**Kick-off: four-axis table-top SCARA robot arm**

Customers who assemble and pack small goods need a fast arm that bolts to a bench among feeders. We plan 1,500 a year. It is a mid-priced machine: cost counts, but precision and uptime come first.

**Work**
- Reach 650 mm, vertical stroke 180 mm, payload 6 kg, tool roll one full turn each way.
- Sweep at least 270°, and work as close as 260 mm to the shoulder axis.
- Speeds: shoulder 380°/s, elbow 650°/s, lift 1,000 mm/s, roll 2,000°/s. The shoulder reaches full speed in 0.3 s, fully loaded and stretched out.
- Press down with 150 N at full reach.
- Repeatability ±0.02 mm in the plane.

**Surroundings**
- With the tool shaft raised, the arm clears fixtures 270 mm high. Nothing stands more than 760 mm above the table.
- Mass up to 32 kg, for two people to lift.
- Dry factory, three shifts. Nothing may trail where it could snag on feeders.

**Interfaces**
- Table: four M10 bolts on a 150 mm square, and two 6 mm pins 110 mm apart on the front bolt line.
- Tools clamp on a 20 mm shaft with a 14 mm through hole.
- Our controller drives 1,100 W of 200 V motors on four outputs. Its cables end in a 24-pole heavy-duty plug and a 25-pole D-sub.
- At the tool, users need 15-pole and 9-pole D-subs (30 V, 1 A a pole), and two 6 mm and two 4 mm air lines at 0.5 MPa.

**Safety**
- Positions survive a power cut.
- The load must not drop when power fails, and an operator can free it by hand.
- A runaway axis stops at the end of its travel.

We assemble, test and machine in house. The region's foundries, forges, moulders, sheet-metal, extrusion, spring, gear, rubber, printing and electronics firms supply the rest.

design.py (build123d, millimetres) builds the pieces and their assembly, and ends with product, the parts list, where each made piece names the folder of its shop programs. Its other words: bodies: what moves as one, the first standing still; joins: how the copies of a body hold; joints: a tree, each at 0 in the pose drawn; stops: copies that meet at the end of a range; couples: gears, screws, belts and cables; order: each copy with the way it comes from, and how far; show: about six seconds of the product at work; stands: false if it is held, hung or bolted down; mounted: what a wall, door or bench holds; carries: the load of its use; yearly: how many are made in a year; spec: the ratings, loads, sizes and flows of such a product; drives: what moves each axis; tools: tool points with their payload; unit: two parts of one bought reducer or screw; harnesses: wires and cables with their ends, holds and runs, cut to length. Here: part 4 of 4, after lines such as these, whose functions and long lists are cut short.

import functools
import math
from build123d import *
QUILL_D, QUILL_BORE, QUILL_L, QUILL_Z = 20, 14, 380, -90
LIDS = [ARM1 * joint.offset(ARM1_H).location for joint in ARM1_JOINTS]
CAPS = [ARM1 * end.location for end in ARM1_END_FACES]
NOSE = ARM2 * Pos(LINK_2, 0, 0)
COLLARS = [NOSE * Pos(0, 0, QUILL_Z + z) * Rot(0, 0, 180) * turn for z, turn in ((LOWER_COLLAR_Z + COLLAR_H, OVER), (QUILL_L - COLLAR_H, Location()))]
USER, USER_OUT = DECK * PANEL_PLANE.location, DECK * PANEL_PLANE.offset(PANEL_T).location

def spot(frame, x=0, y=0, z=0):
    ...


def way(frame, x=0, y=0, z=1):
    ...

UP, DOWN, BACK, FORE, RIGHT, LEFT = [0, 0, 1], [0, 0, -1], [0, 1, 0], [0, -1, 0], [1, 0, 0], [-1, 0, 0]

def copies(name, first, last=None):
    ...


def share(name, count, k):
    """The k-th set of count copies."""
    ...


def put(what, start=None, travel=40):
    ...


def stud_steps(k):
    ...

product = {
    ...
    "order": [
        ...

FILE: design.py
        put("@rear panel", BACK, 50), put(copies("Plate screw", 6), BACK),
        {"group": "hood", "steps": [put("Arm 2 cover-1"), put(copies("Insert", 4), way(USER)), put(["Lamp body-1", "Lamp lens-1"], UP), put("Lamp nut-1", DOWN, 150)]},
        put("@hood", UP, 240), put(copies("Cover screw", 4), UP, 190),
        {"group": "user panel", "steps": [
            put("User panel-1"), *stud_steps(3), put(["User socket 15-2", "User socket 9-2"], way(USER)),
            put(copies("Jack screw", 7, 10), way(USER)), put(copies("Jack nut", 7, 10), way(USER, z=-1)),
            put([*copies("Air fitting 4", 3, 4), *copies("Air fitting 6", 3, 4), "Brake release button-1"], way(USER, z=-1)),
            put([*copies("Fitting nut 4", 3, 4), *copies("Fitting nut 6", 3, 4), "Button nut-1"], way(USER))]},
        put("@user panel", way(USER), 50), put(copies("Panel screw", 4), way(USER)),
        put("Lower cover-1", DOWN, 100), put(copies("Lid screw", 17, 19), DOWN, 50), put("Stop collar-1", DOWN, 50), put("Snap ring-2", DOWN, 50), put("Collar screw-1", way(COLLARS[0], 0, -1, 0)),
        *(step for k, (name, at) in enumerate(zip([*copies("Joint cover", 2), *copies("End cap", 2)], LIDS + CAPS), 1) for step in (put(name, way(at), 20), put(share("Lid screw", 4, k), way(at), 20))),
        put("Backup cell-1", FORE, 70), put("Service plate-1", FORE), put(copies("Plate screw", 7, 10), FORE),
    ],
    "show": [
        {"move": {"shoulder": 20, "elbow": 75}, "seconds": 1},
        {"move": {"lift": -170}, "seconds": 0.6},
        {"move": {"lift": -10}, "seconds": 0.6},
        {"move": {"shoulder": 170, "elbow": -85, "roll": 180}, "seconds": 1.4},
        {"move": {"lift": -170, "roll": 360}, "seconds": 0.7},
        {"move": {"lift": 0}, "seconds": 0.6},
        {"move": {"shoulder": 0, "elbow": 0, "roll": 0}, "seconds": 1.4},
    ],
    "carries": [{"on": ["Quill-1"], "newtons": 59}],
    "stands": False,
    "mounted": ["Base-1"],
    "spec": {"grams": 28000, "size": [None, None, 684], "volts": 200, "watts": 1100,
             "loads": [{"on": "Quill-1", "newtons": 150, "way": UP, "at": spot(NOSE, z=QUILL_Z)}]},
}
